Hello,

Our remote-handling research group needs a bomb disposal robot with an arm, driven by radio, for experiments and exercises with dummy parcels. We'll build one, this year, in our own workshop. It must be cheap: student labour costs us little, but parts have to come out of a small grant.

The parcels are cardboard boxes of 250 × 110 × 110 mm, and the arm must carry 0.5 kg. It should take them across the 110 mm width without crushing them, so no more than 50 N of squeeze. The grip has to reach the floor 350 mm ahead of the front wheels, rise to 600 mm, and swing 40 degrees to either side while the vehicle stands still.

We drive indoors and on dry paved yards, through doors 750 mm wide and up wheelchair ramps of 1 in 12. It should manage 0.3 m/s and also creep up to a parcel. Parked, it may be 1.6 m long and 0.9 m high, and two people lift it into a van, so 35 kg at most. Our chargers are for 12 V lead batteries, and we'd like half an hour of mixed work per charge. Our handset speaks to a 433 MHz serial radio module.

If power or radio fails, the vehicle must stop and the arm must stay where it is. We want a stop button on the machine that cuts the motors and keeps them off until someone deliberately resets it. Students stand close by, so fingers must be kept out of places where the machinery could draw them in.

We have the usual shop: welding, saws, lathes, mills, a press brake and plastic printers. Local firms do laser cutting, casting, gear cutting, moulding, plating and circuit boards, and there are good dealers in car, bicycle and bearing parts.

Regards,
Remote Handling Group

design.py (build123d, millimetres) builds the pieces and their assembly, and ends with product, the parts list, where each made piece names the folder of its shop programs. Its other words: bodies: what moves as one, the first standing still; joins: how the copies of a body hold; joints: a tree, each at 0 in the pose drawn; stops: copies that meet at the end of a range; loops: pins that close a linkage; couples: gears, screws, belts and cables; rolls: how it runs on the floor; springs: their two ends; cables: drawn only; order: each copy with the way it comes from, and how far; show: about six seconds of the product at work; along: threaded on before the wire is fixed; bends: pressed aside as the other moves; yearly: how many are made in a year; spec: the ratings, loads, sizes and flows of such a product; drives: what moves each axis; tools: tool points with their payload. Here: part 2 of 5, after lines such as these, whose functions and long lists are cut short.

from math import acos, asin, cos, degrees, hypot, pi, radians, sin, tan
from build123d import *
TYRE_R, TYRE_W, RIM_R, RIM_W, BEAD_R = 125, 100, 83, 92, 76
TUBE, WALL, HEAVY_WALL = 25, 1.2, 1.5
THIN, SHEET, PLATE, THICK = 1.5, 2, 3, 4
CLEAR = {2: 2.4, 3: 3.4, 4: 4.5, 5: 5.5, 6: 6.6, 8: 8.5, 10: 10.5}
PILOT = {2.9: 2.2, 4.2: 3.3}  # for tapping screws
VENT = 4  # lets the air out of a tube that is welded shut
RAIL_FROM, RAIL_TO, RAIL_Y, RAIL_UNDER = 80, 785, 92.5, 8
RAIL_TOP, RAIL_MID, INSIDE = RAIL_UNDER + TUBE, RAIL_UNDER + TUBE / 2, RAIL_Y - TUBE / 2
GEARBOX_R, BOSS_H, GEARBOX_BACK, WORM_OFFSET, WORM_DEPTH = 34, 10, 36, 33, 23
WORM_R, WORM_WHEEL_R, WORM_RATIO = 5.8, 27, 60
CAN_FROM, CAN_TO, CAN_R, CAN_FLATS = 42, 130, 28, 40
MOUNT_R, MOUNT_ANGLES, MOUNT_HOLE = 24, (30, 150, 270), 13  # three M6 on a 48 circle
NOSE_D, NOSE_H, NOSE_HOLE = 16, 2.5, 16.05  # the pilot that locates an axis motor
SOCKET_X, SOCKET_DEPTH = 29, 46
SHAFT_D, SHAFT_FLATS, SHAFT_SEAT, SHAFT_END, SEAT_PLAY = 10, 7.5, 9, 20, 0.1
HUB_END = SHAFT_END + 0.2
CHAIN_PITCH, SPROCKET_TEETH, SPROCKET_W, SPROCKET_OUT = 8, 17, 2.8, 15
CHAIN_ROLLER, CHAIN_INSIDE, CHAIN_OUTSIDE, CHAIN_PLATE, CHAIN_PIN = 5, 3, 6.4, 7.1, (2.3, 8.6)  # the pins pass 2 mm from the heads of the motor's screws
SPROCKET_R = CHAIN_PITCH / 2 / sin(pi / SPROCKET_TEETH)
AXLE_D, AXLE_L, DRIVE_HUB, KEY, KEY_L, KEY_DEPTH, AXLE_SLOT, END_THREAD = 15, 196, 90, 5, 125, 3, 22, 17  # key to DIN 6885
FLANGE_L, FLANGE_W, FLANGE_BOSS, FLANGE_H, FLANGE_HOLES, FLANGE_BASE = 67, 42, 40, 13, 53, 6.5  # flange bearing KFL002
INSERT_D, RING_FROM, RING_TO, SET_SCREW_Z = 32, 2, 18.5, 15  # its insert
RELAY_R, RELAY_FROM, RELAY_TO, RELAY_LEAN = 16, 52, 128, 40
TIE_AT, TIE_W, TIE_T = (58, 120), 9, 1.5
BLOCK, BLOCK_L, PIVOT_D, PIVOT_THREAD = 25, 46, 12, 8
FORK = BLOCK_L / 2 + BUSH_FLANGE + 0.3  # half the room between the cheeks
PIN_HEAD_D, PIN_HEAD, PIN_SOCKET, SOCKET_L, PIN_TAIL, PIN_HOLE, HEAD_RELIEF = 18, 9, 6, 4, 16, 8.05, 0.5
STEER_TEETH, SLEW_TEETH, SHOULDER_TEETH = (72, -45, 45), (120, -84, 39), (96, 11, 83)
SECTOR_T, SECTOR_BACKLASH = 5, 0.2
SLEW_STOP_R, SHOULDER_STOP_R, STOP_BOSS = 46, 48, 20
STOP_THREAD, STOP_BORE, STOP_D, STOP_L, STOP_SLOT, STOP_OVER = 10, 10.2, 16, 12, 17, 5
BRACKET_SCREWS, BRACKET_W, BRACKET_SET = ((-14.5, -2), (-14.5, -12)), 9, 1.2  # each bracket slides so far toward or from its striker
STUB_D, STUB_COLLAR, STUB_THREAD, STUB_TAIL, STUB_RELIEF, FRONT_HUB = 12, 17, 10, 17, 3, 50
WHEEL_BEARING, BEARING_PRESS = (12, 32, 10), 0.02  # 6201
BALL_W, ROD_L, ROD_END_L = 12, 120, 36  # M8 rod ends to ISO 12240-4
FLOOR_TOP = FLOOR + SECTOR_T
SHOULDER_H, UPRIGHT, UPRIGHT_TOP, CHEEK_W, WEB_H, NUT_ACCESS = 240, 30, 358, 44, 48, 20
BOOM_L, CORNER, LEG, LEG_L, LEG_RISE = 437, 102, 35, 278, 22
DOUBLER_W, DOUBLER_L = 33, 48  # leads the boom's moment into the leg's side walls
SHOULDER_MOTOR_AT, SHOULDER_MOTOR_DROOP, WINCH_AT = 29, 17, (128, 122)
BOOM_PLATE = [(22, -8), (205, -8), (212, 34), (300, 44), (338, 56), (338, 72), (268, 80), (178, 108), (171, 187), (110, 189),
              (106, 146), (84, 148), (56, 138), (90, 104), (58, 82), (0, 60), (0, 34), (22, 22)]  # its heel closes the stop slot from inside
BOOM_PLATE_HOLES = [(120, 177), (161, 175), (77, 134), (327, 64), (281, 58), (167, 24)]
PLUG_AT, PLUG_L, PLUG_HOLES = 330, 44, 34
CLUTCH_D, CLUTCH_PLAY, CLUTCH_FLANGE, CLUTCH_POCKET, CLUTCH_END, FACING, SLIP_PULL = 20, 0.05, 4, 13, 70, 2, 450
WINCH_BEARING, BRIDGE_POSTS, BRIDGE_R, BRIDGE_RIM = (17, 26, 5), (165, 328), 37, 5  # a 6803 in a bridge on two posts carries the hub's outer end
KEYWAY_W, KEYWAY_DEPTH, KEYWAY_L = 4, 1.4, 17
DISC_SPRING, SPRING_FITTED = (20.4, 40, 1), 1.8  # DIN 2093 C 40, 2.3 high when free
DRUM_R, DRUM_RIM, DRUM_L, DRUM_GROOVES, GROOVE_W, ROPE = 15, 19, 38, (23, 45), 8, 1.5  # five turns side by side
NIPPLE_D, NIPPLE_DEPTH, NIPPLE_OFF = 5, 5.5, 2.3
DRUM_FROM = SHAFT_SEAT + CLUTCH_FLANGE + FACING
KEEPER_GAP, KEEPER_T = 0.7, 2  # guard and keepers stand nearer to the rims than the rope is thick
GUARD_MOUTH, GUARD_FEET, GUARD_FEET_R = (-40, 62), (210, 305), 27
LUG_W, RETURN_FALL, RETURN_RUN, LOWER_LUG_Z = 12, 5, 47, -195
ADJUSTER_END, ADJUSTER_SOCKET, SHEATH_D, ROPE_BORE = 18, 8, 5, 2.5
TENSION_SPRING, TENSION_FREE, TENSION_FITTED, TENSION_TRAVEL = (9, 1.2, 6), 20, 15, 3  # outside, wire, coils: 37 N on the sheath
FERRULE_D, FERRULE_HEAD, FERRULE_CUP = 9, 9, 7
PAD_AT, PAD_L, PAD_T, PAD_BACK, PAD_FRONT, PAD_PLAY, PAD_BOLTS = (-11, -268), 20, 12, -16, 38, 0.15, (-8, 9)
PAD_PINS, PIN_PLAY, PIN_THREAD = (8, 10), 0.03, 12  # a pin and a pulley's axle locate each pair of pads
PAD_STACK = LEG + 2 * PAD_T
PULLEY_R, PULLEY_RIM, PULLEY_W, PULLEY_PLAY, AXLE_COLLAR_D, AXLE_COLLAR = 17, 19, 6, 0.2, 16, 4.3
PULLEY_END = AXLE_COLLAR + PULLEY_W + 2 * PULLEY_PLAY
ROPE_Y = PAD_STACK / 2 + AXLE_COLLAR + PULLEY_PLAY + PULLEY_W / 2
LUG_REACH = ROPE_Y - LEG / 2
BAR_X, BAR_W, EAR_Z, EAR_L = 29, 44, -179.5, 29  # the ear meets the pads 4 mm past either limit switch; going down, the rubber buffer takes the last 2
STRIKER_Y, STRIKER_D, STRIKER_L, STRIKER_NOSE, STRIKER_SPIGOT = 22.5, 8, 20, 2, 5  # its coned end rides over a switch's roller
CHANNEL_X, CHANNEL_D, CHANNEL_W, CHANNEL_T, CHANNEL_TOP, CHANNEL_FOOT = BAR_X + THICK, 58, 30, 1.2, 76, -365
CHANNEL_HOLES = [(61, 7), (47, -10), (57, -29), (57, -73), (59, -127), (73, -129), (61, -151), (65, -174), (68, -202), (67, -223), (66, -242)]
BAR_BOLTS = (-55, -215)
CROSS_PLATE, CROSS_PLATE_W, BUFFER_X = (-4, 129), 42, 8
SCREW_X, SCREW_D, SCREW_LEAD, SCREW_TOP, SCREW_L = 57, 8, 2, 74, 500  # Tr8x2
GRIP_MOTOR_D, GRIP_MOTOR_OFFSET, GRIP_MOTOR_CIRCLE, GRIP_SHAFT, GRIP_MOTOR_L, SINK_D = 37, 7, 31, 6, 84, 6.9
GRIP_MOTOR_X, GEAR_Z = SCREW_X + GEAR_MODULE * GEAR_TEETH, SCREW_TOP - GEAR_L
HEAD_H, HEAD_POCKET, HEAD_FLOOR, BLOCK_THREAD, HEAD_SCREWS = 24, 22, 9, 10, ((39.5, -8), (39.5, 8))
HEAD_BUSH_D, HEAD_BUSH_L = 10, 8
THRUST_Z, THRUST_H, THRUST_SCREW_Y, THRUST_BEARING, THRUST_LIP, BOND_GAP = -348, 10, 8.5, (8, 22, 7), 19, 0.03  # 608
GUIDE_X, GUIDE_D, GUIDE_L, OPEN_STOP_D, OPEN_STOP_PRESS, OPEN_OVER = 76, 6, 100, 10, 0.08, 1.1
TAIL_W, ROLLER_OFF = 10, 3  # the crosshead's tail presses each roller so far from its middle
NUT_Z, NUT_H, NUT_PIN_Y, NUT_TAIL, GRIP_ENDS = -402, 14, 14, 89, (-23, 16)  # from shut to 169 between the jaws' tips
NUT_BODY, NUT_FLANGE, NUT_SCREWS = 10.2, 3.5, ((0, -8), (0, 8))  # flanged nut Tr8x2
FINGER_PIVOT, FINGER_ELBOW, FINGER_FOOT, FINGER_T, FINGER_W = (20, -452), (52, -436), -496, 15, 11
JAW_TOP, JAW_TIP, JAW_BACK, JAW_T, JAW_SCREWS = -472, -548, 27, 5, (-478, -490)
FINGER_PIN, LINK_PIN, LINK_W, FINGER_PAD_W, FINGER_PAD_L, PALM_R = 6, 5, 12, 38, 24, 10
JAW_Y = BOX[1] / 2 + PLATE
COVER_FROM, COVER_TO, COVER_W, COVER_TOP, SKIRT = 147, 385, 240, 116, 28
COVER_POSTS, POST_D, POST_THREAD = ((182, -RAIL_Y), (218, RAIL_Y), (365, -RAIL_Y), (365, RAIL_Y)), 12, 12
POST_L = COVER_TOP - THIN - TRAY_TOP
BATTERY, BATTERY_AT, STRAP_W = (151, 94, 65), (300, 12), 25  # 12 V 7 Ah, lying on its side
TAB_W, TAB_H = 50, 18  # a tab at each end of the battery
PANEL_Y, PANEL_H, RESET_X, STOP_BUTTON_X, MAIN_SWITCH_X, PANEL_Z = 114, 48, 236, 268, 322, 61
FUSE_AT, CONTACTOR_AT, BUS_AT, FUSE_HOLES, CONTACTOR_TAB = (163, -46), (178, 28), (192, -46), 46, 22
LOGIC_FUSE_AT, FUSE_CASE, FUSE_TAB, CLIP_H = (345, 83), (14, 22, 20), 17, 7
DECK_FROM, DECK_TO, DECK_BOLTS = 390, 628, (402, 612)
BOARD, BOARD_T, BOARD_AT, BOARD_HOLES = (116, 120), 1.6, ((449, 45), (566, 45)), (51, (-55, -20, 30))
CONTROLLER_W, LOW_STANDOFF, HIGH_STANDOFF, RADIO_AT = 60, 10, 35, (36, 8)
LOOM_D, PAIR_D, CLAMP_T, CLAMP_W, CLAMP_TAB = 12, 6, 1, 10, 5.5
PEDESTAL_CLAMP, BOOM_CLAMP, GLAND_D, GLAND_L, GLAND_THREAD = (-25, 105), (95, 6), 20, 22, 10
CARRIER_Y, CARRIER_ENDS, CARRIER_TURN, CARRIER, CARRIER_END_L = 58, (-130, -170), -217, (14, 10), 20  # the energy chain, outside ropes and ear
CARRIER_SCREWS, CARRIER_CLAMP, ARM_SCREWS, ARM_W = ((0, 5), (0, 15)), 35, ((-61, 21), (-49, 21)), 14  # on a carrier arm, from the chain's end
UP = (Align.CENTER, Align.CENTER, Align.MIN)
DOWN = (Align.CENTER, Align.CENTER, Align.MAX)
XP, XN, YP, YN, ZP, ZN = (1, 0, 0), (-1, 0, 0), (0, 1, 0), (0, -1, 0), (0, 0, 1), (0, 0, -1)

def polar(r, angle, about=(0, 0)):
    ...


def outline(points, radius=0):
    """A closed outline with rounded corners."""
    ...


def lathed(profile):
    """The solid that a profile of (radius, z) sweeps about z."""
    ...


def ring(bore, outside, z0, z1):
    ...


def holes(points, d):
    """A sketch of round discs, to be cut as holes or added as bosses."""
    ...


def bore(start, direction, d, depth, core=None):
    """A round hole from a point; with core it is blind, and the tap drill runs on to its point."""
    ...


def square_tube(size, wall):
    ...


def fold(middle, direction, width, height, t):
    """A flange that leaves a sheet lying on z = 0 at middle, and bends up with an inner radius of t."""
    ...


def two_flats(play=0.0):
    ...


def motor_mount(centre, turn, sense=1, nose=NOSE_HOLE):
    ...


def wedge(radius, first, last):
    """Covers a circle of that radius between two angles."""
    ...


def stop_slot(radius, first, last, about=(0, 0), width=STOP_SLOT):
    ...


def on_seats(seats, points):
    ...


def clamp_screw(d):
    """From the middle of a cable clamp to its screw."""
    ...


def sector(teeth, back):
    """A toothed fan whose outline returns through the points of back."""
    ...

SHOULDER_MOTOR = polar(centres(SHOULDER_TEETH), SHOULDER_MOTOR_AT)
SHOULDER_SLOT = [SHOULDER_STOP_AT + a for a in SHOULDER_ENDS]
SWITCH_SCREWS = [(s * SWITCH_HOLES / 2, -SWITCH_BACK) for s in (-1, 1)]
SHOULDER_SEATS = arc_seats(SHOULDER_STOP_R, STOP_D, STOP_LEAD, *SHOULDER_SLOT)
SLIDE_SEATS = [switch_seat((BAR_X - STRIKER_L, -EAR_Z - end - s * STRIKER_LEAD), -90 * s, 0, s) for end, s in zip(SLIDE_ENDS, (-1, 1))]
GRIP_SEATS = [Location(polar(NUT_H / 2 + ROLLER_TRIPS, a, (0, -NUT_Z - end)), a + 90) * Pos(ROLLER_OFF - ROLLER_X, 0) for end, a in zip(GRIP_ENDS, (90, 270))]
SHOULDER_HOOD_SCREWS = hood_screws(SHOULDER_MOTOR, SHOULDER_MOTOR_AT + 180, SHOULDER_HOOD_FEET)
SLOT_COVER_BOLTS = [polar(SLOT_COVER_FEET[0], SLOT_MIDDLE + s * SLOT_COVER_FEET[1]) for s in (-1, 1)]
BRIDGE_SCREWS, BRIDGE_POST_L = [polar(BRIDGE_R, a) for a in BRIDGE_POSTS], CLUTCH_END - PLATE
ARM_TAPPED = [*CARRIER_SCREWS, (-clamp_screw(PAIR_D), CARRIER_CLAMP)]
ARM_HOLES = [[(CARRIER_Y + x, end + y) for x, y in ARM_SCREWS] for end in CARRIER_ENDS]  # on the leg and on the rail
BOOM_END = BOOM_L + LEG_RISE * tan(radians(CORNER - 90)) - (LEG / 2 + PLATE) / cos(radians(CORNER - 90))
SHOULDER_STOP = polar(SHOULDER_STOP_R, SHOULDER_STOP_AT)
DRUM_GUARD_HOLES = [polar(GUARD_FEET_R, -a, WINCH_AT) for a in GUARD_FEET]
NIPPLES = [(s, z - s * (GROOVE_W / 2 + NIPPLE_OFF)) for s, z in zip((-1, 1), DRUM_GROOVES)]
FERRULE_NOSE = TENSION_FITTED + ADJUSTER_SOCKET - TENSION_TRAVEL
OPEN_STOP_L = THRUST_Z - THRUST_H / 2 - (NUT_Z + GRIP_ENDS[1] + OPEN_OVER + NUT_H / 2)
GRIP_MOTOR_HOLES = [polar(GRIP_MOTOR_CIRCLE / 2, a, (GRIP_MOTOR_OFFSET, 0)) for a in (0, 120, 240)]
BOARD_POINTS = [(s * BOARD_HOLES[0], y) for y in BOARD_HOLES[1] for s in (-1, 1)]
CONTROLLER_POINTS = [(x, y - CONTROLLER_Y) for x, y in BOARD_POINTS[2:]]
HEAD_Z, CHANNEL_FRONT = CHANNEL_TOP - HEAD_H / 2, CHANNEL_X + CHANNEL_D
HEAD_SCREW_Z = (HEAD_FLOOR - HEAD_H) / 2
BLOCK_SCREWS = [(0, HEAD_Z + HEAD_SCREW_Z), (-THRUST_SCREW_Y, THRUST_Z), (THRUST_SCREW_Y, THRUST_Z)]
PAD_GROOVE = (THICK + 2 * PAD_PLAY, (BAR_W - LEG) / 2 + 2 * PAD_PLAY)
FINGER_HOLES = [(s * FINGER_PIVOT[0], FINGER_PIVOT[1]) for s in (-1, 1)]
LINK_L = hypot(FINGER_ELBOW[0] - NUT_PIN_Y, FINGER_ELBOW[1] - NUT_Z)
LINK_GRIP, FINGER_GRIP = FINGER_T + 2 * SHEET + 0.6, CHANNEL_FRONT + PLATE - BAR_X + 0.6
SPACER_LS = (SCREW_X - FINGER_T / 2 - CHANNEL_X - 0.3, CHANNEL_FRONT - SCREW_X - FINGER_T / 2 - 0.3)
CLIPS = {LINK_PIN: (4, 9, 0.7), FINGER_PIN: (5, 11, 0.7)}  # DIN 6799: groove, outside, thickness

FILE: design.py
def make_upright():
    with BuildPart() as part:
        extrude(Plane.XY.offset(FLOOR_TOP) * square_tube(UPRIGHT, HEAVY_WALL), UPRIGHT_TOP - FLOOR_TOP)
        add(bore((0, -UPRIGHT / 2, SHOULDER_H), YP, NUT_ACCESS, UPRIGHT), mode=Mode.SUBTRACT)
    return part.part


def make_far_cheek():
    """Lines the upright and takes the shoulder of the pin.."""
    with BuildPart() as part:
        with BuildSketch():
            foot, half = FLOOR_TOP - SHOULDER_H, CHEEK_W / 2
            add(outline([(-half, foot), (half, foot), (half, -30), (UPRIGHT / 2 - 3, -14), (UPRIGHT / 2 - 3, 18), (3 - UPRIGHT / 2, 18), (3 - UPRIGHT / 2, -14), (-half, -30)]))
            Circle(PIN_HOLE / 2, mode=Mode.SUBTRACT)
        extrude(amount=THICK)
    return part.part


def make_shoulder_sector():
    """The near cheek of the turret; the boom's pinion climbs its teeth."""
    foot, half = FLOOR_TOP - SHOULDER_H, CHEEK_W / 2
    with BuildPart() as part:
        with BuildSketch():
            add(sector(SHOULDER_TEETH, [(-half, 84), (-half - 3, 10), (-half - 3, -20), (-half, foot), (half - 4, foot), (half, -22), (66, -6)]))
            Circle(PIVOT_D / 2, mode=Mode.SUBTRACT)
            add(stop_slot(SHOULDER_STOP_R, *SHOULDER_SLOT), mode=Mode.SUBTRACT)
            add(holes(on_seats(SHOULDER_SEATS, BRACKET_SCREWS) + SLOT_COVER_BOLTS, CLEAR[3]), mode=Mode.SUBTRACT)
        extrude(amount=SECTOR_T)
    return part.part


def make_turret_web():
    """Ties the cheeks together."""
    with BuildPart() as part:
        with BuildSketch():
            Rectangle(2 * FORK, WEB_H)
            Circle((GLAND_D + 0.4) / 2, mode=Mode.SUBTRACT)
        extrude(amount=PLATE)
    return part.part


# ---------------------------------------------------------------- boom and slide
def make_boom_tube():
    lean = radians(CORNER - 90)
    with BuildPart() as part:
        extrude(Plane.YZ.offset(BLOCK / 2) * square_tube(TUBE, HEAVY_WALL), BOOM_L)
        split(bisect_by=Plane((BOOM_END, 0, 0), z_dir=(cos(lean), 0, sin(lean))), keep=Keep.BOTTOM)
        for s in (-1, 1):
            add(bore((PLUG_AT + s * PLUG_HOLES / 2, 0, TUBE / 2), ZN, PILOT[2.9], TUBE / 2), mode=Mode.SUBTRACT)
        add(bore((BOOM_L / 2, 0, -TUBE / 2), ZP, VENT, TUBE / 2), mode=Mode.SUBTRACT)
        add(bore((BOOM_CLAMP[0], BOOM_CLAMP[1] - clamp_screw(LOOM_D), -TUBE / 2), ZP, PILOT[4.2], TUBE / 2), mode=Mode.SUBTRACT)
    return part.part


def make_boom_leg():
    with BuildPart() as part:
        extrude(square_tube(LEG, WALL), -LEG_L)
        for z in PAD_AT:
            for x, d in zip(PAD_BOLTS, PAD_PINS):
                add(bore((x, LEG / 2, z), YN, d, LEG), mode=Mode.SUBTRACT)
        for x, down in on_seats(SLIDE_SEATS, BRACKET_SCREWS):
            add(bore((x, LEG / 2, -down), YN, PILOT[2.9], LEG / 2), mode=Mode.SUBTRACT)
        for y, z in ARM_HOLES[0]:
            add(bore((-LEG / 2, y, z), XP, PILOT[2.9], LEG / 2), mode=Mode.SUBTRACT)
    return part.part


def make_corner_doubler():
    """Between the boom tube and the leg.."""
    with BuildPart() as part:
        with BuildSketch():
            RectangleRounded(DOUBLER_W, DOUBLER_L, 2)
        extrude(amount=PLATE)
    return part.part


def make_stop_boss():
    """Stands on the boom tube behind its plate, and takes the shoulder's stop screw.."""
    with BuildPart() as part:
        Box(STOP_BOSS, STOP_BOSS, TUBE)
        Hole(STOP_THREAD / 2)
    return part.part


def make_boom_plate():
    """Carries the winch on its near face and the shoulder motor on its far face."""
    with BuildPart() as part:
        with BuildSketch():
            add(outline(BOOM_PLATE, 4))
            add(holes(BOOM_PLATE_HOLES, 9), mode=Mode.SUBTRACT)
            add(motor_mount(WINCH_AT, 0, -1, NOSE_D + 0.5), mode=Mode.SUBTRACT)
            add(holes(DRUM_GUARD_HOLES + SHOULDER_HOOD_SCREWS, 4), mode=Mode.SUBTRACT)
            add(holes([polar(BRIDGE_R, -a, WINCH_AT) for a in BRIDGE_POSTS], CLEAR[5]), mode=Mode.SUBTRACT)
            add(motor_mount(SHOULDER_MOTOR, -SHOULDER_MOTOR_DROOP), mode=Mode.SUBTRACT)
            add(holes([SHOULDER_STOP], CLEAR[STOP_THREAD]), mode=Mode.SUBTRACT)
            add(outline([(150, 44), (200, 48), (250, 54), (250, 70), (186, 88), (150, 84)], 6), mode=Mode.SUBTRACT)
        extrude(amount=PLATE)
    return part.part


def make_sheath_lug():
    """Takes the adjuster at an end of the return rope's sheath.."""
    with BuildPart() as part:
        with Locations((-LUG_REACH, 0, 0)):
            Box(LUG_REACH + LUG_W / 2, LUG_W, LUG_W, align=(Align.MIN, Align.CENTER, Align.MAX))
        Hole(3)
    return part.part


def make_sheath_ferrule():
    """The tension spring bears on its head."""
    r, nose, head, cup, floor = ROPE_BORE / 2, SHEATH_D / 2, FERRULE_D / 2, SHEATH_D / 2 + 0.1, FERRULE_HEAD - FERRULE_CUP
    return lathed([(r, -FERRULE_NOSE), (nose - 0.4, -FERRULE_NOSE), (nose, 0.4 - FERRULE_NOSE), (nose, 0), (head, 0), (head, FERRULE_HEAD), (cup, FERRULE_HEAD), (cup, floor), (r, floor)])


def make_tension_spring():
    outside, wire, _ = TENSION_SPRING
    return ring(outside - 2 * wire, outside, 0, TENSION_FITTED)


def make_clutch_hub():
    """Sits on the winch's shaft."""
    r, face, pocket = CLUTCH_D / 2, SHAFT_SEAT + CLUTCH_FLANGE, CLUTCH_POCKET / 2
    journal, end = (WINCH_BEARING[0] - BOND_GAP) / 2, CLUTCH_END + WINCH_BEARING[2] + 0.5
    with BuildPart() as part:
        add(lathed([(0, SHAFT_SEAT), (DRUM_RIM, SHAFT_SEAT), (DRUM_RIM, face), (r, face), (r, CLUTCH_END - 0.7), (r - 0.7, CLUTCH_END), (journal, CLUTCH_END),
                    (journal, end - 0.5), (journal - 0.5, end), (pocket, end), (pocket, HUB_END), (0, HUB_END)]))
        extrude(two_flats(SEAT_PLAY), HUB_END, mode=Mode.SUBTRACT)
        with BuildSketch(Plane.YZ.offset(CLUTCH_D / 2 - KEYWAY_DEPTH)):
            with Locations((0, CLUTCH_END)):
                SlotCenterToCenter(2 * KEYWAY_L, KEYWAY_W, rotation=90)
        extrude(amount=KEYWAY_DEPTH, mode=Mode.SUBTRACT)
    return part.part


def make_winch_bridge(stock=0):
    """Its bearing finds the hub, and the screws are then tightened on the posts.."""
    _, outside, width = WINCH_BEARING
    with BuildPart() as part:
        with BuildSketch():
            Circle(outside / 2 + BRIDGE_RIM)
            for a in BRIDGE_POSTS:
                with Locations(polar(BRIDGE_R / 2, a)):
                    SlotCenterToCenter(BRIDGE_R, POST_D + 4, rotation=a)
            Circle((outside - BEARING_PRESS - stock) / 2, mode=Mode.SUBTRACT)
            add(holes(BRIDGE_SCREWS, CLEAR[5]), mode=Mode.SUBTRACT)
        extrude(amount=width)
    return part.part


def post(length):
    """With M5 in both ends."""
    r = POST_D / 2
    with BuildPart() as part:
        add(lathed([(0, 0), (r - 0.5, 0), (r, 0.5), (r, length - 0.5), (r - 0.5, length), (0, length)]))
        add(bore((0, 0, 0), ZP, 5, POST_THREAD, 4.2), mode=Mode.SUBTRACT)
        add(bore((0, 0, length), ZN, 5, POST_THREAD, 4.2), mode=Mode.SUBTRACT)
    return part.part


def make_bridge_post():
    return post(BRIDGE_POST_L)


def make_pressure_plate():
    with BuildPart() as part:
        with BuildSketch():
            Circle(DISC_SPRING[1] / 2 + 0.5)
            Circle(DISC_SPRING[0] / 2, mode=Mode.SUBTRACT)
            with Locations((CLUTCH_D / 2 - KEYWAY_DEPTH + 0.2, 0)):
                Rectangle(2 * KEYWAY_DEPTH, KEYWAY_W - 0.3, align=(Align.MIN, Align.CENTER))
        extrude(amount=SHEET)
    return part.part


def make_drum():
    """One groove for each rope."""
    r, end, floor = (CLUTCH_D + CLUTCH_PLAY) / 2, DRUM_FROM + DRUM_L, DRUM_R - ROPE / 2
    grooves = [(radius, z + s * GROOVE_W / 2) for z in DRUM_GROOVES for radius, s in ((DRUM_RIM, -1), (floor, -1), (floor, 1), (DRUM_RIM, 1))]
    pocket = lathed([(0, 0), (NIPPLE_D / 2, 0), (NIPPLE_D / 2, NIPPLE_DEPTH), (0, NIPPLE_DEPTH + 0.3 * NIPPLE_D)])
    with BuildPart() as part:
        add(lathed([(r, DRUM_FROM), (DRUM_RIM, DRUM_FROM), *grooves, (DRUM_RIM, end), (r, end)]))
        for s, z in NIPPLES:
            add(pocket.moved(Location(Plane((s * DRUM_RIM, 0, z), z_dir=(-s, 0, 0)))), mode=Mode.SUBTRACT)
    return part.part


def make_drum_guard():
    """Keeps the turns in their grooves and the nipples in their pockets."""
    inside, outside = DRUM_RIM + KEEPER_GAP, DRUM_RIM + KEEPER_GAP + KEEPER_T
    with BuildPart() as part:
        with BuildSketch():
            for a in GUARD_FEET:
                with Locations(polar(GUARD_FEET_R - 3, a)):
                    SlotCenterToCenter(6, 10, rotation=a)
            add(holes([polar(GUARD_FEET_R, a) for a in GUARD_FEET], CLEAR[4]), mode=Mode.SUBTRACT)
            Circle(inside, mode=Mode.SUBTRACT)
        extrude(amount=PLATE)
        add(ring(2 * inside, 2 * outside, 0, DRUM_FROM + DRUM_L - PLATE))
        extrude(wedge(outside, *GUARD_MOUTH), CLUTCH_END, mode=Mode.SUBTRACT)
        for a in MOUNT_ANGLES[1:]:
            with BuildSketch(Plane.YZ.rotated((0, 0, a))):
                add(outline([(-6.5, 0), (6.5, 0), (6.5, 5), (0, 12), (-6.5, 5)]))
            extrude(amount=2 * outside, mode=Mode.SUBTRACT)
    return part.part


def make_pulley():
    r, floor, middle = PAD_PINS[1] / 2, PULLEY_R - ROPE / 2, PULLEY_W / 2
    return lathed([(r, 0), (PULLEY_RIM, 0), (PULLEY_RIM, middle - ROPE), (floor, middle - ROPE), (floor, middle + ROPE), (PULLEY_RIM, middle + ROPE), (PULLEY_RIM, PULLEY_W), (r, PULLEY_W)])


def make_rope_keeper():
    """A hood over a pulley, with a window for the rope; its toes stand beside the pad, so that it cannot turn."""
    inside, outside, high = PULLEY_RIM + KEEPER_GAP, PULLEY_RIM + KEEPER_GAP + KEEPER_T, KEEPER_T + PULLEY_END
    with BuildPart() as part:
        Cylinder(outside, KEEPER_T, align=UP)
        Hole(CLEAR[5] / 2)
        with BuildSketch():
            Circle(outside)
            Circle(inside, mode=Mode.SUBTRACT)
            add(wedge(outside, 75, 105), mode=Mode.SUBTRACT)
            add(wedge(outside, 195, 345), mode=Mode.SUBTRACT)
        extrude(amount=high + 3)
        with Locations((0, PAD_L / 2 + 0.3, high - AXLE_COLLAR)):
            Box(4 * outside, 2 * outside, high, align=(Align.CENTER, Align.MAX, Align.MIN), mode=Mode.SUBTRACT)
        split(bisect_by=Plane((0, -9, 0), z_dir=YP))
    return part.part


def tapped_pin(profile):
    """A turned pin with M5 in both ends."""
    with BuildPart() as part:
        add(lathed(profile))
        add(bore((0, 0, 0), ZP, 5, PIN_THREAD, 4.2), mode=Mode.SUBTRACT)
        add(bore((0, 0, profile[-1][1]), ZN, 5, PIN_THREAD, 4.2), mode=Mode.SUBTRACT)
    return part.part


def make_pad_pin():
    """As long as the leg and two pads are wide, so that its screws tighten on steel."""
    r = (PAD_PINS[0] - PIN_PLAY) / 2
    return tapped_pin([(0, 0), (r - 0.4, 0), (r, 0.4), (r, PAD_STACK - 0.4), (r - 0.4, PAD_STACK), (0, PAD_STACK)])


def make_pulley_axle():
    """Bears in both walls of the leg."""
    r, journal, collar, shoulder, end = (PAD_PINS[1] - PIN_PLAY) / 2, PAD_PINS[1] / 2 - 0.05, AXLE_COLLAR_D / 2, PAD_STACK + AXLE_COLLAR, PAD_STACK + PULLEY_END
    return tapped_pin([(0, 0), (r - 0.4, 0), (r, 0.4), (r, PAD_STACK), (collar, PAD_STACK), (collar, shoulder), (journal, shoulder), (journal, end - 0.4), (journal - 0.4, end), (0, end)])


def make_slide_pad():
    """Lies on a side of the leg; an edge of the guide bar runs in its groove."""
    with BuildPart() as part:
        with Locations((PAD_BACK, 0, 0)):
            Box(PAD_FRONT - PAD_BACK, PAD_L, PAD_T, align=(Align.MIN, Align.CENTER, Align.MIN))
        with Locations((BAR_X + THICK / 2, 0, 0)):
            Box(PAD_GROOVE[0], PAD_L, PAD_GROOVE[1], align=UP, mode=Mode.SUBTRACT)
        for x, d in zip(PAD_BOLTS, PAD_PINS):
            with Locations((x, 0)):
                Hole(d / 2)
    return part.part


def palm(top):
    """The lower end of guide bar and palm plate, which carries the fingers' pins."""
    y, z = FINGER_PIVOT
    with BuildSketch() as sketch:
        add(outline([(-CHANNEL_W / 2, top), (-CHANNEL_W / 2, z + 26), (-y - PALM_R, z + 8), (-y - PALM_R, z - PALM_R), (y + PALM_R, z - PALM_R), (y + PALM_R, z + 8),
                     (CHANNEL_W / 2, z + 26), (CHANNEL_W / 2, top)], 5))
        add(holes(FINGER_HOLES, FINGER_PIN), mode=Mode.SUBTRACT)
    return sketch.sketch


def make_guide_bar():
    """Backs the rail and runs in the pads; its ear takes the eyes of both ropes, and stops on the pads."""
    with BuildPart() as part:
        with BuildSketch():
            foot = FINGER_PIVOT[1] + 16
            add(outline([(-BAR_W / 2, CHANNEL_TOP), (-BAR_W / 2, foot), (BAR_W / 2, foot), (BAR_W / 2, EAR_Z - EAR_L / 2), (ROPE_Y + 10, EAR_Z - EAR_L / 2),
                         (ROPE_Y + 10, EAR_Z + EAR_L / 2), (BAR_W / 2, EAR_Z + EAR_L / 2), (BAR_W / 2, CHANNEL_TOP)], 2))
            add(palm(THRUST_Z))
            add(holes(BLOCK_SCREWS + [(0, z) for z in BAR_BOLTS], CLEAR[4]), mode=Mode.SUBTRACT)
            add(holes([(ROPE_Y, EAR_Z)], CLEAR[5]), mode=Mode.SUBTRACT)
            add(holes([(STRIKER_Y, EAR_Z)], STRIKER_SPIGOT), mode=Mode.SUBTRACT)
        extrude(amount=THICK)
    return part.part


def make_striker():
    """Pressed into the guide bar's ear up to its shoulder.."""
    r, spigot = STRIKER_D / 2, (STRIKER_SPIGOT + 0.04) / 2
    return lathed([(0, -THICK), (spigot - 0.4, -THICK), (spigot, 0.4 - THICK), (spigot, 0), (r, 0), (r, STRIKER_L - STRIKER_NOSE), (r - STRIKER_NOSE, STRIKER_L), (0, STRIKER_L)])


def make_carrier_arm():
    """Holds an end of the energy chain, and the clamp of its leads, outside the ropes.."""
    (first, middle), wide = ARM_SCREWS[0], CARRIER[0] / 2 + 1
    neck, top = -clamp_screw(PAIR_D) - 4, CARRIER_CLAMP + CLAMP_W / 2 + 1
    with BuildPart() as part:
        with BuildSketch():
            add(outline([(first - 6, middle - ARM_W / 2), (-wide, middle - ARM_W / 2), (-wide, 0), (wide, 0), (wide, top), (neck, top), (neck, middle + ARM_W / 2), (first - 6, middle + ARM_W / 2)], 2))
            add(holes(ARM_SCREWS, CLEAR[3]), mode=Mode.SUBTRACT)
            add(holes(ARM_TAPPED, 3), mode=Mode.SUBTRACT)
        extrude(amount=SHEET)
    return part.part


def make_perforated_rail():
    """A perforated channel, open to the far side; x across the web, y along it."""
    length, middle, flat = CHANNEL_TOP - CHANNEL_FOOT, (CHANNEL_TOP + CHANNEL_FOOT) / 2, CHANNEL_D / 2 - 2 * CHANNEL_T
    x = CHANNEL_X + CHANNEL_D / 2
    with BuildPart() as part:
        with BuildSketch():
            with Locations((x, -middle)):
                Rectangle(2 * flat, length)
            add(holes([(u, -z) for u, z in CHANNEL_HOLES], 8), mode=Mode.SUBTRACT)
        extrude(amount=CHANNEL_T)
        for s in (-1, 1):
            add(fold((x + s * flat, -middle), (s, 0, 0), length, CHANNEL_W, CHANNEL_T))
        for y, z in BLOCK_SCREWS:
            add(bore((CHANNEL_X, -z, y + CHANNEL_W / 2), XP, CLEAR[4], CHANNEL_D), mode=Mode.SUBTRACT)
        for z in BAR_BOLTS:
            add(bore((CHANNEL_X, -z, CHANNEL_W / 2), XP, CLEAR[4], CHANNEL_T), mode=Mode.SUBTRACT)
        for y, z in ARM_HOLES[1]:
            add(bore((CHANNEL_FRONT, -z, y + CHANNEL_W / 2), XN, CLEAR[3], CHANNEL_T), mode=Mode.SUBTRACT)
    return part.part

def make_cross_plate():
    back, front = CROSS_PLATE
    with BuildPart() as part:
        with BuildSketch():
            half = CROSS_PLATE_W / 2
            add(outline([(back, -12), (30, -half), (95, -half), (front, -8), (front, 8), (95, half), (30, half), (back, 12)], 5))
            add(holes([(GRIP_MOTOR_X, 0)], 12.5), mode=Mode.SUBTRACT)
            add(holes(HEAD_SCREWS, CLEAR[4]), mode=Mode.SUBTRACT)
            add(holes([(BUFFER_X, 0)], 4), mode=Mode.SUBTRACT)
        extrude(amount=THICK)
        with Locations(*[Location((GRIP_MOTOR_X + x, y, 0), (180, 0, 0)) for x, y in GRIP_MOTOR_HOLES]):
            CounterSinkHole(CLEAR[3] / 2, SINK_D / 2, counter_sink_angle=90)
    return part.part


# ---------------------------------------------------------------- gripper
def channel_block(height, screws):
    """A block that fills the channel, with tapped holes in both ends.."""
    x0, x1, y0, y1 = CHANNEL_X + CHANNEL_T + 0.05, CHANNEL_FRONT - CHANNEL_T - 0.05, CHANNEL_T + 0.2 - CHANNEL_W / 2, CHANNEL_W / 2 - 1
    with BuildPart() as part:
        extrude(outline([(x0, y0), (x1, y0), (x1, y1), (x0, y1)], 2), height / 2, both=True)
        for y, z in screws:
            add(bore((x0, y, z), XP, 4, BLOCK_THREAD, 3.3), mode=Mode.SUBTRACT)
            add(bore((x1, y, z), XN, 4, BLOCK_THREAD, 3.3), mode=Mode.SUBTRACT)
    return part.part


def make_head_block():
    """Houses the two gears, and the bush for the screw's upper end.."""
    with BuildPart() as part:
        add(channel_block(HEAD_H, [(0, HEAD_SCREW_Z)]))
        with BuildSketch(Plane.XY.offset(HEAD_H / 2)):
            with Locations(((SCREW_X + GRIP_MOTOR_X) / 2, 0)):
                SlotCenterToCenter(GRIP_MOTOR_X - SCREW_X, HEAD_POCKET)
        extrude(amount=HEAD_FLOOR - HEAD_H, mode=Mode.SUBTRACT)
        with Locations((SCREW_X, 0)):
            Hole(HEAD_BUSH_D / 2)
        for x, y in HEAD_SCREWS:
            add(bore((x, y, HEAD_H / 2), ZN, 4, BLOCK_THREAD, 3.3), mode=Mode.SUBTRACT)
    return part.part


def make_thrust_block():
    """Its lip takes the screw's thrust while the fingers close; retaining compound holds the bearing while they open."""
    _, outside, width = THRUST_BEARING
    with BuildPart() as part:
        add(channel_block(THRUST_H, [(-THRUST_SCREW_Y, 0), (THRUST_SCREW_Y, 0)]))
        add(bore((SCREW_X, 0, -THRUST_H / 2), ZP, outside + BOND_GAP, width), mode=Mode.SUBTRACT)
        with Locations((SCREW_X, 0)):
            Hole(THRUST_LIP / 2)
        with Locations((GUIDE_X, 0)):
            Hole((GUIDE_D - 0.02) / 2)
    return part.part


def make_opening_stop():
    """Pressed on the guide rod."""
    return ring(GUIDE_D - OPEN_STOP_PRESS, OPEN_STOP_D, 0, OPEN_STOP_L)


def make_crosshead():
    """Carries the nut of the lead screw."""
    tail, wide, half = NUT_TAIL - SCREW_X, NUT_PIN_Y + 6, FINGER_T / 2
    with BuildPart() as part:
        with BuildSketch(Plane.XY.offset(-NUT_H / 2)):
            add(outline([(-half, -wide), (half, -wide), (half, -TAIL_W / 2), (tail, -TAIL_W / 2), (tail, TAIL_W / 2), (half, TAIL_W / 2), (half, wide), (-half, wide)]))
            corners = vertices().filter_by(lambda v: abs(v.X - half) < 0.01 and abs(v.Y) < 6)
            fillet(corners, 3)
            Circle((NUT_BODY + 0.3) / 2, mode=Mode.SUBTRACT)
            add(holes(NUT_SCREWS, 3), mode=Mode.SUBTRACT)
            add(holes([(GUIDE_X - SCREW_X, 0)], GUIDE_D + 0.1), mode=Mode.SUBTRACT)
        extrude(amount=NUT_H)
        for s in (-1, 1):
            add(bore((-half, s * NUT_PIN_Y, 0), XP, LINK_PIN, FINGER_T), mode=Mode.SUBTRACT)
    return part.part


def make_finger():
    """A bell crank: the links push its elbow down, and its jaw swings in."""
    (py, pz), (ey, ez), inner = FINGER_PIVOT, FINGER_ELBOW, JAW_Y + JAW_T
    with BuildPart() as part:
        with BuildSketch():
            add(outline([(py - 9, pz - 8), (py - 9, pz + 8), (ey - 4, ez + 8), (ey + 8, ez + 7), (inner + FINGER_W, pz - 14), (inner + FINGER_W, FINGER_FOOT),
                         (inner, FINGER_FOOT), (inner, pz - 15), (ey - 6, pz - 8)]))
            fillet(vertices().filter_by(lambda v: v.Y > FINGER_FOOT + 1), 6)
            add(holes([FINGER_PIVOT], FINGER_PIN), mode=Mode.SUBTRACT)
            add(holes([FINGER_ELBOW], LINK_PIN), mode=Mode.SUBTRACT)
        extrude(amount=FINGER_T / 2, both=True)
        for z in JAW_SCREWS:
            add(bore((inner, z, 0), XP, CLEAR[4], FINGER_W), mode=Mode.SUBTRACT)
    return part.part


def make_jaw():
    """A strip behind its finger, with a tab for the screws and a broad foot for the pad; x from the middle of the finger."""
    half, top = FINGER_T / 2, JAW_TIP + FINGER_PAD_L
    foot = [(half, top + 6), (FINGER_PAD_W / 2, top), (FINGER_PAD_W / 2, JAW_TIP)]
    with BuildPart() as part:
        with BuildSketch():
            add(outline([(-half - JAW_BACK, JAW_TOP), (half, JAW_TOP), (half, FINGER_FOOT), (-half, FINGER_FOOT), (half - JAW_BACK, FINGER_FOOT - 6),
                         *[(x - JAW_BACK, z) for x, z in foot], *[(-x - JAW_BACK, z) for x, z in foot[::-1]]], 1.5))
            add(holes([(0, z) for z in JAW_SCREWS], 4), mode=Mode.SUBTRACT)
        extrude(amount=JAW_T)
    return part.part


def make_finger_pad():
    with BuildPart() as part:
        with BuildSketch():
            RectangleRounded(FINGER_PAD_W, FINGER_PAD_L, 1.5)
        extrude(amount=PLATE)
    return part.part


def make_link():
    with BuildPart() as part:
        with BuildSketch():
            with Locations((LINK_L / 2, 0)):
                SlotCenterToCenter(LINK_L, LINK_W)
            add(holes([(0, 0), (LINK_L, 0)], LINK_PIN), mode=Mode.SUBTRACT)
        extrude(amount=SHEET)
    return part.part


def make_palm_plate():
    with BuildPart() as part:
        with BuildSketch():
            add(palm(THRUST_Z + 14))
            add(holes(BLOCK_SCREWS[1:], CLEAR[4]), mode=Mode.SUBTRACT)
            add(holes([(x, -down) for x, down in on_seats(GRIP_SEATS, SWITCH_SCREWS)], 2), mode=Mode.SUBTRACT)
        extrude(amount=PLATE)
    return part.part


def clevis_pin(d, grip):
    """A headed pin with a groove for a DIN 6799 clip."""
    r, head, (groove, _, clip) = (d - 0.06) / 2, d / 2 + 1.5, CLIPS[d]
    back, end = grip + clip + 0.05, grip + 3
    return lathed([(0, -1.5), (head, -1.5), (head, 0), (r, 0), (r, grip), (groove / 2, grip), (groove / 2, back), (r, back), (r, end - 0.4), (r - 0.4, end), (0, end)])


def make_link_pin():
    return clevis_pin(LINK_PIN, LINK_GRIP)


def make_finger_pin():
    return clevis_pin(FINGER_PIN, FINGER_GRIP)


def make_short_spacer():
    return ring(FINGER_PIN + 0.2, 10, 0, SPACER_LS[0])


def make_long_spacer():
    return ring(FINGER_PIN + 0.2, 10, 0, SPACER_LS[1])


# ---------------------------------------------------------------- tray, cover, deck and boards
def make_tray():
    """Carries battery and switchgear."""
    edge, near, (bx, by) = PANEL_Y - 2 * SHEET, -RAIL_Y - 11, BATTERY_AT
    back, front, (rear_post, _), (far_post, _) = COVER_FROM + 3, COVER_TO - 5, COVER_POSTS[0], COVER_POSTS[1]
    panel, tabs = (RESET_X - 15, MAIN_SWITCH_X + 22), [(bx - BATTERY[0] / 2 - 2 * SHEET, by), (bx + BATTERY[0] / 2, by)]
    with BuildPart() as part:
        with BuildSketch():
            add(outline([(back, -78), (rear_post - 12, near), (rear_post + 12, near), (rear_post + 24, -78), (far_post + 4, -46), (front - 28, -46), (front - 28, near),
                         (front, near), (front, edge - 6), (panel[1] + 2, edge - 6), (panel[1], edge), (panel[0], edge), (panel[0] - 2, edge - 6),
                         (far_post - 10, edge - 6), (far_post - 10, 52), (back, 52)]))
            add(holes(COVER_POSTS, CLEAR[5]), mode=Mode.SUBTRACT)
            add(holes(switchgear_holes(), CLEAR[4]), mode=Mode.SUBTRACT)
            with Locations(*[(bx, by + s * (BATTERY[1] / 2 + 1)) for s in (-1, 1)]):
                RectangleRounded(STRAP_W + 3, 4, 1.5, mode=Mode.SUBTRACT)
            with Locations(*tabs):
                Rectangle(TAB_H + 3, TAB_W, align=(Align.MIN, Align.CENTER), mode=Mode.SUBTRACT)
                with Locations(*[(-SHEET, s * (TAB_W + 3) / 2) for s in (-1, 1)]):
                    Rectangle(TAB_H + 3 + SHEET, 3, align=(Align.MIN, Align.CENTER), mode=Mode.SUBTRACT)
        extrude(amount=SHEET)
        for root in tabs:
            add(fold(root, XP, TAB_W, TAB_H, SHEET))
        add(fold((sum(panel) / 2, edge), YP, panel[1] - panel[0], PANEL_H, SHEET))
        for x, d in ((RESET_X, 16.3), (STOP_BUTTON_X, 22.4), (MAIN_SWITCH_X, 19.4)):  # the buttons' holes are to IEC 60947-5-1
            add(bore((x, PANEL_Y, PANEL_Z - RAIL_TOP), YN, d, SHEET), mode=Mode.SUBTRACT)
    return part.part


def switchgear_holes():
    tabs = [(x, y - tab) for (x, y), tab in ((CONTACTOR_AT, CONTACTOR_TAB), (LOGIC_FUSE_AT, FUSE_TAB))]
    return [(x, y + s * FUSE_HOLES / 2) for x, y in (FUSE_AT, BUS_AT) for s in (-1, 1)] + tabs


def make_cover():
    """Drawn upside down, with y toward the near side; the skirts stop short of the far motor."""
    bend, relief = 2 * THIN, 0.5
    x0, x1, half = COVER_FROM + bend, COVER_TO - bend, COVER_W / 2 - bend
    far_from, rear_to = COVER_POSTS[1][0] - 6, -52
    with BuildPart() as part:
        with BuildSketch():
            add(outline([(x0, half), (x1, half), (x1, -half), (far_from, -half), (far_from, bend - half), (far_from - 4, bend - half), (far_from - 4, -half - 2),
                         (x0 - 2, -half - 2), (x0 - 2, rear_to - 4), (x0 + bend, rear_to - 4), (x0 + bend, rear_to), (x0, rear_to)]))
            add(holes([(x, -y) for x, y in COVER_POSTS], CLEAR[5]), mode=Mode.SUBTRACT)
        extrude(amount=THIN)
        add(fold(((x0 + x1) / 2, half), YP, x1 - x0 - 2 * relief, SKIRT, THIN))
        add(fold(((far_from + x1 - relief) / 2, -half), YN, x1 - relief - far_from, SKIRT, THIN))
        add(fold((x1, 0), XP, 2 * (half - relief), SKIRT, THIN))
        add(fold((x0, (half - relief + rear_to) / 2), XN, half - relief - rear_to, SKIRT, THIN))
    return part.part


def make_cover_post():
    return post(POST_L)


def make_deck():
    with BuildPart() as part:
        with BuildSketch():
            with Locations(((DECK_FROM + DECK_TO) / 2, 0)):
                RectangleRounded(DECK_TO - DECK_FROM - 4, 2 * RAIL_Y + TUBE, 5)
            add(holes([(x, s * RAIL_Y) for x in DECK_BOLTS for s in (-1, 1)], CLEAR[5]), mode=Mode.SUBTRACT)
            add(holes([(bx + x, by + y) for bx, by in BOARD_AT for x, y in BOARD_POINTS], CLEAR[3]), mode=Mode.SUBTRACT)
            add(holes([(DECK_TO - 44, -52)], 16), mode=Mode.SUBTRACT)  # for the steering leads
        extrude(amount=PLATE)
    return part.part


def circuit_board(width, points):
    with BuildPart() as part:
        with BuildSketch():
            Rectangle(BOARD[0], width)
            add(holes(points, 3.2), mode=Mode.SUBTRACT)
        extrude(amount=BOARD_T)
    return part.part


def make_relay_board():
    return circuit_board(BOARD[1], BOARD_POINTS)


def make_controller_board():
    return circuit_board(CONTROLLER_W, CONTROLLER_POINTS)


def make_drive_board():
    return circuit_board(CONTROLLER_W, CONTROLLER_POINTS)


# ---------------------------------------------------------------- bought units
def can_section(grow=0.0):
    with BuildSketch() as sketch:
        Circle(CAN_R + grow)
        Rectangle(4 * CAN_R, CAN_FLATS + 2 * grow, mode=Mode.INTERSECT)
    return sketch.sketch


def gearbox(hand, nose=False):
    """Die-cast box with its lid, worm tunnel, thrust plug and socket; hand is the side of the worm."""
    worm = Plane((0, hand * WORM_OFFSET, -WORM_DEPTH), x_dir=YP, z_dir=XP)
    with BuildPart() as part:
        add(lathed([(0, 0), (9, 0), (10, -BOSS_H), (GEARBOX_R - 2, -BOSS_H), (GEARBOX_R, -BOSS_H - 2), (GEARBOX_R, -GEARBOX_BACK), (GEARBOX_R - 4, -GEARBOX_BACK),
                    (GEARBOX_R - 6, -GEARBOX_BACK - 2), (13, -GEARBOX_BACK - 2), (10, -GEARBOX_BACK - 4), (0, -GEARBOX_BACK - 4)]))
        with PolarLocations(MOUNT_R, len(MOUNT_ANGLES), MOUNT_ANGLES[0]):
            Cylinder(6, BOSS_H, align=DOWN)
            with Locations((-10, 0, -2)):
                Box(12, 2.5, BOSS_H - 2, align=DOWN)
        add(lathed([(0, -34), (5, -34), (5, -30), (9, -30), (9, 14), (18, CAN_FROM - 6), (0, CAN_FROM - 6)]).moved(worm.location))
        extrude(worm.offset(CAN_FROM - 6) * can_section(1.5), 6)
        with Locations((SOCKET_X, hand * WORM_OFFSET, -SOCKET_DEPTH)):
            Box(14, 18, 16, align=UP)
        if nose:
            add(lathed([(0, 0), (NOSE_D / 2, 0), (NOSE_D / 2, NOSE_H - 0.4), (NOSE_D / 2 - 0.4, NOSE_H), (0, NOSE_H)]))
        add(lathed([(0, NOSE_H), (SHAFT_D / 2 + 0.04, NOSE_H), (SHAFT_D / 2 + 0.04, -14), (WORM_WHEEL_R + 2, -14), (WORM_WHEEL_R + 2, -33), (0, -33)]), mode=Mode.SUBTRACT)
        add(lathed([(0, -26.1), (4.04, -26.1), (4.04, -18), (7, -18), (7, 18), (4.04, 18), (4.04, 30), (11, 30), (11, CAN_FROM), (0, CAN_FROM)]).moved(worm.location), mode=Mode.SUBTRACT)
        with PolarLocations(MOUNT_R, len(MOUNT_ANGLES), MOUNT_ANGLES[0]):
            Cylinder(3, 12, align=DOWN, mode=Mode.SUBTRACT)
    return part.part


def make_can():
    """Steel can with its two magnets and end bearing, along z."""
    with BuildPart() as part:
        extrude(Plane.XY.offset(CAN_FROM) * can_section(), CAN_TO - CAN_FROM)
        fillet(part.faces().sort_by(Axis.Z)[-1].edges(), 4)
        add(lathed([(0, CAN_TO), (8, CAN_TO), (6, CAN_TO + 7), (0, CAN_TO + 7)]))
        for s in (-1, 1):  # a dimple in each flat stakes the magnets
            add(bore((0, s * CAN_FLATS / 2, (CAN_FROM + CAN_TO) / 2), (0, -s, 0), 5, 0.6), mode=Mode.SUBTRACT)
        extrude(Plane.XY.offset(CAN_FROM) * can_section(-1.5), 22, mode=Mode.SUBTRACT)
        add(lathed([(0, CAN_FROM), (18, CAN_FROM), (18, CAN_TO - 3), (4.04, CAN_TO - 3), (4.04, CAN_TO + 4.1), (0, CAN_TO + 4.1)]), mode=Mode.SUBTRACT)
    return part.part


def make_armature():
    """Worm, shaft, commutator, winding heads and stack, along z.."""
    steps = [(4, -26, -15), (WORM_R, -15, 15), (4, 15, 44), (9, 44, 56), (14, 56, 68), (17.4, 68, 114), (14, 114, 124), (4, 124, CAN_TO + 4)]
    return lathed([(0, -26), *[(r, z) for r, z0, z1 in steps for z in (z0, z1)], (0, CAN_TO + 4)])


def make_output():
    """Worm wheel and output shaft.."""
    steps = [(8, -32.9, -29), (WORM_WHEEL_R, -29, -17), (8, -17, -14.1), (SHAFT_D / 2, -14.1, SHAFT_SEAT)]
    with BuildPart() as part:
        add(lathed([(0, -32.9), *[(r, z) for r, z0, z1 in steps for z in (z0, z1)], (0, SHAFT_SEAT)]))
        extrude(Plane.XY.offset(SHAFT_SEAT) * two_flats(), SHAFT_END - SHAFT_SEAT)
        add(bore((0, 0, SHAFT_END), ZN, 4, 12), mode=Mode.SUBTRACT)
    return part.part


def make_tyre():
    half, bead, seat = TYRE_W / 2, RIM_W / 2 - 4, BEAD_R - 1.6  # the bead is stretched onto the rim
    side = [(seat, bead), (RIM_R + 0.5, bead), (RIM_R + 3, bead + 5)]
    with BuildPart() as part:
        with BuildSketch(Plane.XZ):
            with BuildLine():
                Polyline((seat, 0), *side)
                ThreePointArc(side[-1], (100, half), (113, half - 2))
                ThreePointArc((113, half - 2), (120.5, half - 7), (TYRE_R - 1, half - 16))
                ThreePointArc((TYRE_R - 1, half - 16), (TYRE_R - 0.3, 19), (TYRE_R, 4))
                Polyline((TYRE_R, 4), (TYRE_R, 0), (seat, 0))
            make_face()
            mirror(about=Plane.XZ)
            with Locations((99, 0)):
                RectangleRounded(38, 80, 14, mode=Mode.SUBTRACT)
            with Locations(*[(TYRE_R - depth, s * z) for z, depth in ((7, 2.5), (20, 2.8), (32, 3.4)) for s in (-1, 1)]):
                Rectangle(10, 2.5, align=(Align.MIN, Align.CENTER), mode=Mode.SUBTRACT)
        revolve(axis=Axis.Z)
    return part.part


def rim(hub_d, hub_l):
    """Cast rim with three broad spokes."""
    half, inner = RIM_W / 2, BEAD_R - 3
    side = [(BEAD_R, half - 4), (RIM_R, half - 4), (RIM_R, half - 1), (RIM_R - 1, half), (BEAD_R + 1, half), (inner, half - 5), (inner, 24), (inner - 6, 21)]
    with BuildPart() as part:
        add(lathed(side + [(inner - 6, 17), (inner, 14)] + [(r, -z) for r, z in side[5::-1]]))
        with BuildSketch(Plane.XY.offset(12)):
            with PolarLocations(0, 3):
                add(outline([(0, -29), (30, -14), (inner + 1, -6), (inner + 1, 6), (30, 14), (0, 29)]))
        extrude(amount=8)
        Cylinder(hub_d / 2, hub_l)
    return part.part


def make_front_rim():
    _, outside, width = WHEEL_BEARING
    with BuildPart() as part:
        add(rim(outside + 10, FRONT_HUB))
        Hole(outside / 2 - 2.5)
        for s in (-1, 1):
            add(bore((0, 0, s * FRONT_HUB / 2), (0, 0, -s), outside - BEARING_PRESS, width), mode=Mode.SUBTRACT)
    return part.part


def keyed_bore():
    with BuildSketch() as sketch:
        Circle(AXLE_D / 2 + 0.01)
        Rectangle(AXLE_D / 2 + KEY - KEY_DEPTH + 0.3, KEY + 0.04, align=(Align.MIN, Align.CENTER))
    return sketch.sketch


def make_rear_rim():
    with BuildPart() as part:
        add(rim(32, DRIVE_HUB))
        extrude(keyed_bore(), DRIVE_HUB, both=True, mode=Mode.SUBTRACT)
    return part.part


def make_key():
    with BuildPart() as part:
        with BuildSketch(Plane.YZ.offset(AXLE_D / 2 - KEY_DEPTH)):
            SlotOverall(KEY_L, KEY, rotation=90)
        extrude(amount=KEY)
    return part.part


def sprocket(hub_from, hub_to, hole):
    """z as on the gearmotor's shaft; the chain's side plates lie on the shoulder."""
    with BuildPart() as part:
        with BuildSketch(Plane.XY.offset(SPROCKET_OUT)):
            Circle(SPROCKET_R + CHAIN_ROLLER / 2)
            with PolarLocations(SPROCKET_R, SPROCKET_TEETH):
                Circle(CHAIN_ROLLER / 2 + 0.1, mode=Mode.SUBTRACT)
                add(outline([(0, -CHAIN_ROLLER / 2), (3.2, -3.7), (3.2, 3.7), (0, CHAIN_ROLLER / 2)]), mode=Mode.SUBTRACT)
        extrude(amount=SPROCKET_W / 2, both=True)
        add(ring(0, 2 * SPROCKET_R - CHAIN_PLATE - 0.1, max(hub_from, SPROCKET_OUT - CHAIN_OUTSIDE / 2), SPROCKET_OUT + CHAIN_OUTSIDE / 2))
        add(ring(0, 28, hub_from, hub_to))
        extrude(hole, hub_to, mode=Mode.SUBTRACT)
    return part.part


def make_motor_sprocket():
    return sprocket(SHAFT_SEAT, HUB_END, two_flats(0.06))


def make_axle_sprocket():
    return sprocket(SPROCKET_OUT - SPROCKET_W / 2, INSIDE - DRIVE_HUB / 2, keyed_bore())


def chain(pitches):
    """Side plates all round, rollers and pins along the free runs."""
    span = pitches * CHAIN_PITCH
    with BuildPart() as part:
        for s in (-1, 1):
            with BuildSketch(Plane.XY.offset(s * CHAIN_INSIDE / 2)):
                with Locations((span / 2, 0)):
                    SlotCenterToCenter(span, 2 * SPROCKET_R + CHAIN_PLATE)
                    SlotCenterToCenter(span, 2 * SPROCKET_R - CHAIN_PLATE, mode=Mode.SUBTRACT)
            extrude(amount=s * (CHAIN_OUTSIDE - CHAIN_INSIDE) / 2)
        with Locations(*[(n * CHAIN_PITCH, s * SPROCKET_R) for n in range(3, int(pitches) - 1) for s in (-1, 1)]):
            Cylinder(CHAIN_ROLLER / 2, CHAIN_INSIDE + 0.2)
            Cylinder(CHAIN_PIN[0] / 2, CHAIN_PIN[1])
    return part.part


def make_flange_housing():
    r, ear_r, seat, lip = FLANGE_W / 2, (FLANGE_L - FLANGE_HOLES) / 2, INSERT_D / 2 + 0.03, INSERT_D / 2 - 2
    ears, spread = [(s * FLANGE_HOLES / 2, 0) for s in (1, -1)], degrees(acos(2 * (r - ear_r) / FLANGE_HOLES))
    with BuildPart() as part:
        with BuildSketch():
            Circle(r)
            add(holes(ears, 2 * ear_r))
            for ear, turn in zip(ears, (0, 180)):
                add(outline([polar(r, turn - spread), polar(ear_r, turn - spread, ear), polar(ear_r, turn + spread, ear), polar(r, turn + spread)]))
            add(holes(ears, 7), mode=Mode.SUBTRACT)
        extrude(amount=FLANGE_BASE)
        Cylinder(FLANGE_BOSS / 2, FLANGE_H, align=UP)
        add(lathed([(0, 0), (lip, 0), (lip, 1.95), (seat, 1.95), (seat, 11.05), (lip, 11.05), (lip, FLANGE_H), (0, FLANGE_H)]), mode=Mode.SUBTRACT)
    return part.part


def make_flange_insert():
    r = AXLE_D / 2
    with BuildPart() as part:
        add(lathed([(r, RING_FROM), (INSERT_D / 2, RING_FROM), (INSERT_D / 2, 11), (10.5, 11), (10.5, RING_TO), (r, RING_TO)]))
        add(bore((0, 0, SET_SCREW_Z), XP, 3, 11), mode=Mode.SUBTRACT)
    return part.part


def ball_bearing(size, split_at):
    """Inner and outer ring."""
    inside, outside, width = size
    return ring(inside, split_at, 0, width), ring(split_at + 0.1, outside, 0, width)


def make_rod_end():
    with BuildPart() as part:
        Cylinder(11.5, 9)
        add(lathed([(0, 9), (4.4, 9), (6.25, 17), (6.25, ROD_END_L), (4, ROD_END_L), (4, 15), (0, 15)]).moved(Location(Plane.YZ)))
        Sphere(8, mode=Mode.SUBTRACT)
    return part.part


def make_rod_end_ball():
    with BuildPart() as part:
        Sphere(7.96)
        Box(20, 20, BALL_W, mode=Mode.INTERSECT)
        Hole(4)
    return part.part


def make_drive_relay():
    """Two relay cans on one web, each with a stud at its end; z along the motor's can."""
    with BuildPart() as part:
        for n in (1, 3):
            with Locations((CAN_R + n * RELAY_R + 0.02, 0)):
                add(lathed([(0, RELAY_FROM), (RELAY_R - 0.1, RELAY_FROM), (RELAY_R - 0.1, RELAY_TO - 2), (RELAY_R - 2, RELAY_TO), (4, RELAY_TO), (4, RELAY_TO + 9), (0, RELAY_TO + 9)]))
        with Locations((CAN_R + 2 * RELAY_R, 0, RELAY_FROM + 2)):
            Box(RELAY_R, 10, RELAY_TO - RELAY_FROM - 6, align=UP)
    return part.part


def make_cable_tie():
    """Round a motor's can and its relays."""
    def hull(grow):
        reach = CAN_R + 3 * RELAY_R
        centre, spread = polar(reach, -RELAY_LEAN), degrees(acos((CAN_R - RELAY_R) / reach))
        with BuildSketch() as sketch:
            Circle(CAN_R + grow)
            add(holes([centre], 2 * (RELAY_R + grow)))
            add(outline([polar(r + grow, -RELAY_LEAN + s * spread, c) for r, s, c in ((CAN_R, 1, (0, 0)), (CAN_R, -1, (0, 0)), (RELAY_R, -1, centre), (RELAY_R, 1, centre))]))
            with Locations((0, CAN_FLATS / 2 + grow)):
                Rectangle(4 * CAN_R, CAN_R, align=(Align.CENTER, Align.MIN), mode=Mode.SUBTRACT)
        return sketch.sketch

    with BuildPart() as part:
        with BuildSketch():
            add(hull(TIE_T))
            add(hull(0.03), mode=Mode.SUBTRACT)
        extrude(amount=TIE_W / 2, both=True)
        with Locations(Location(polar(CAN_R + 4 * RELAY_R + 3, -RELAY_LEAN), -RELAY_LEAN)):
            Box(5, 7, TIE_W + 2)
    return part.part
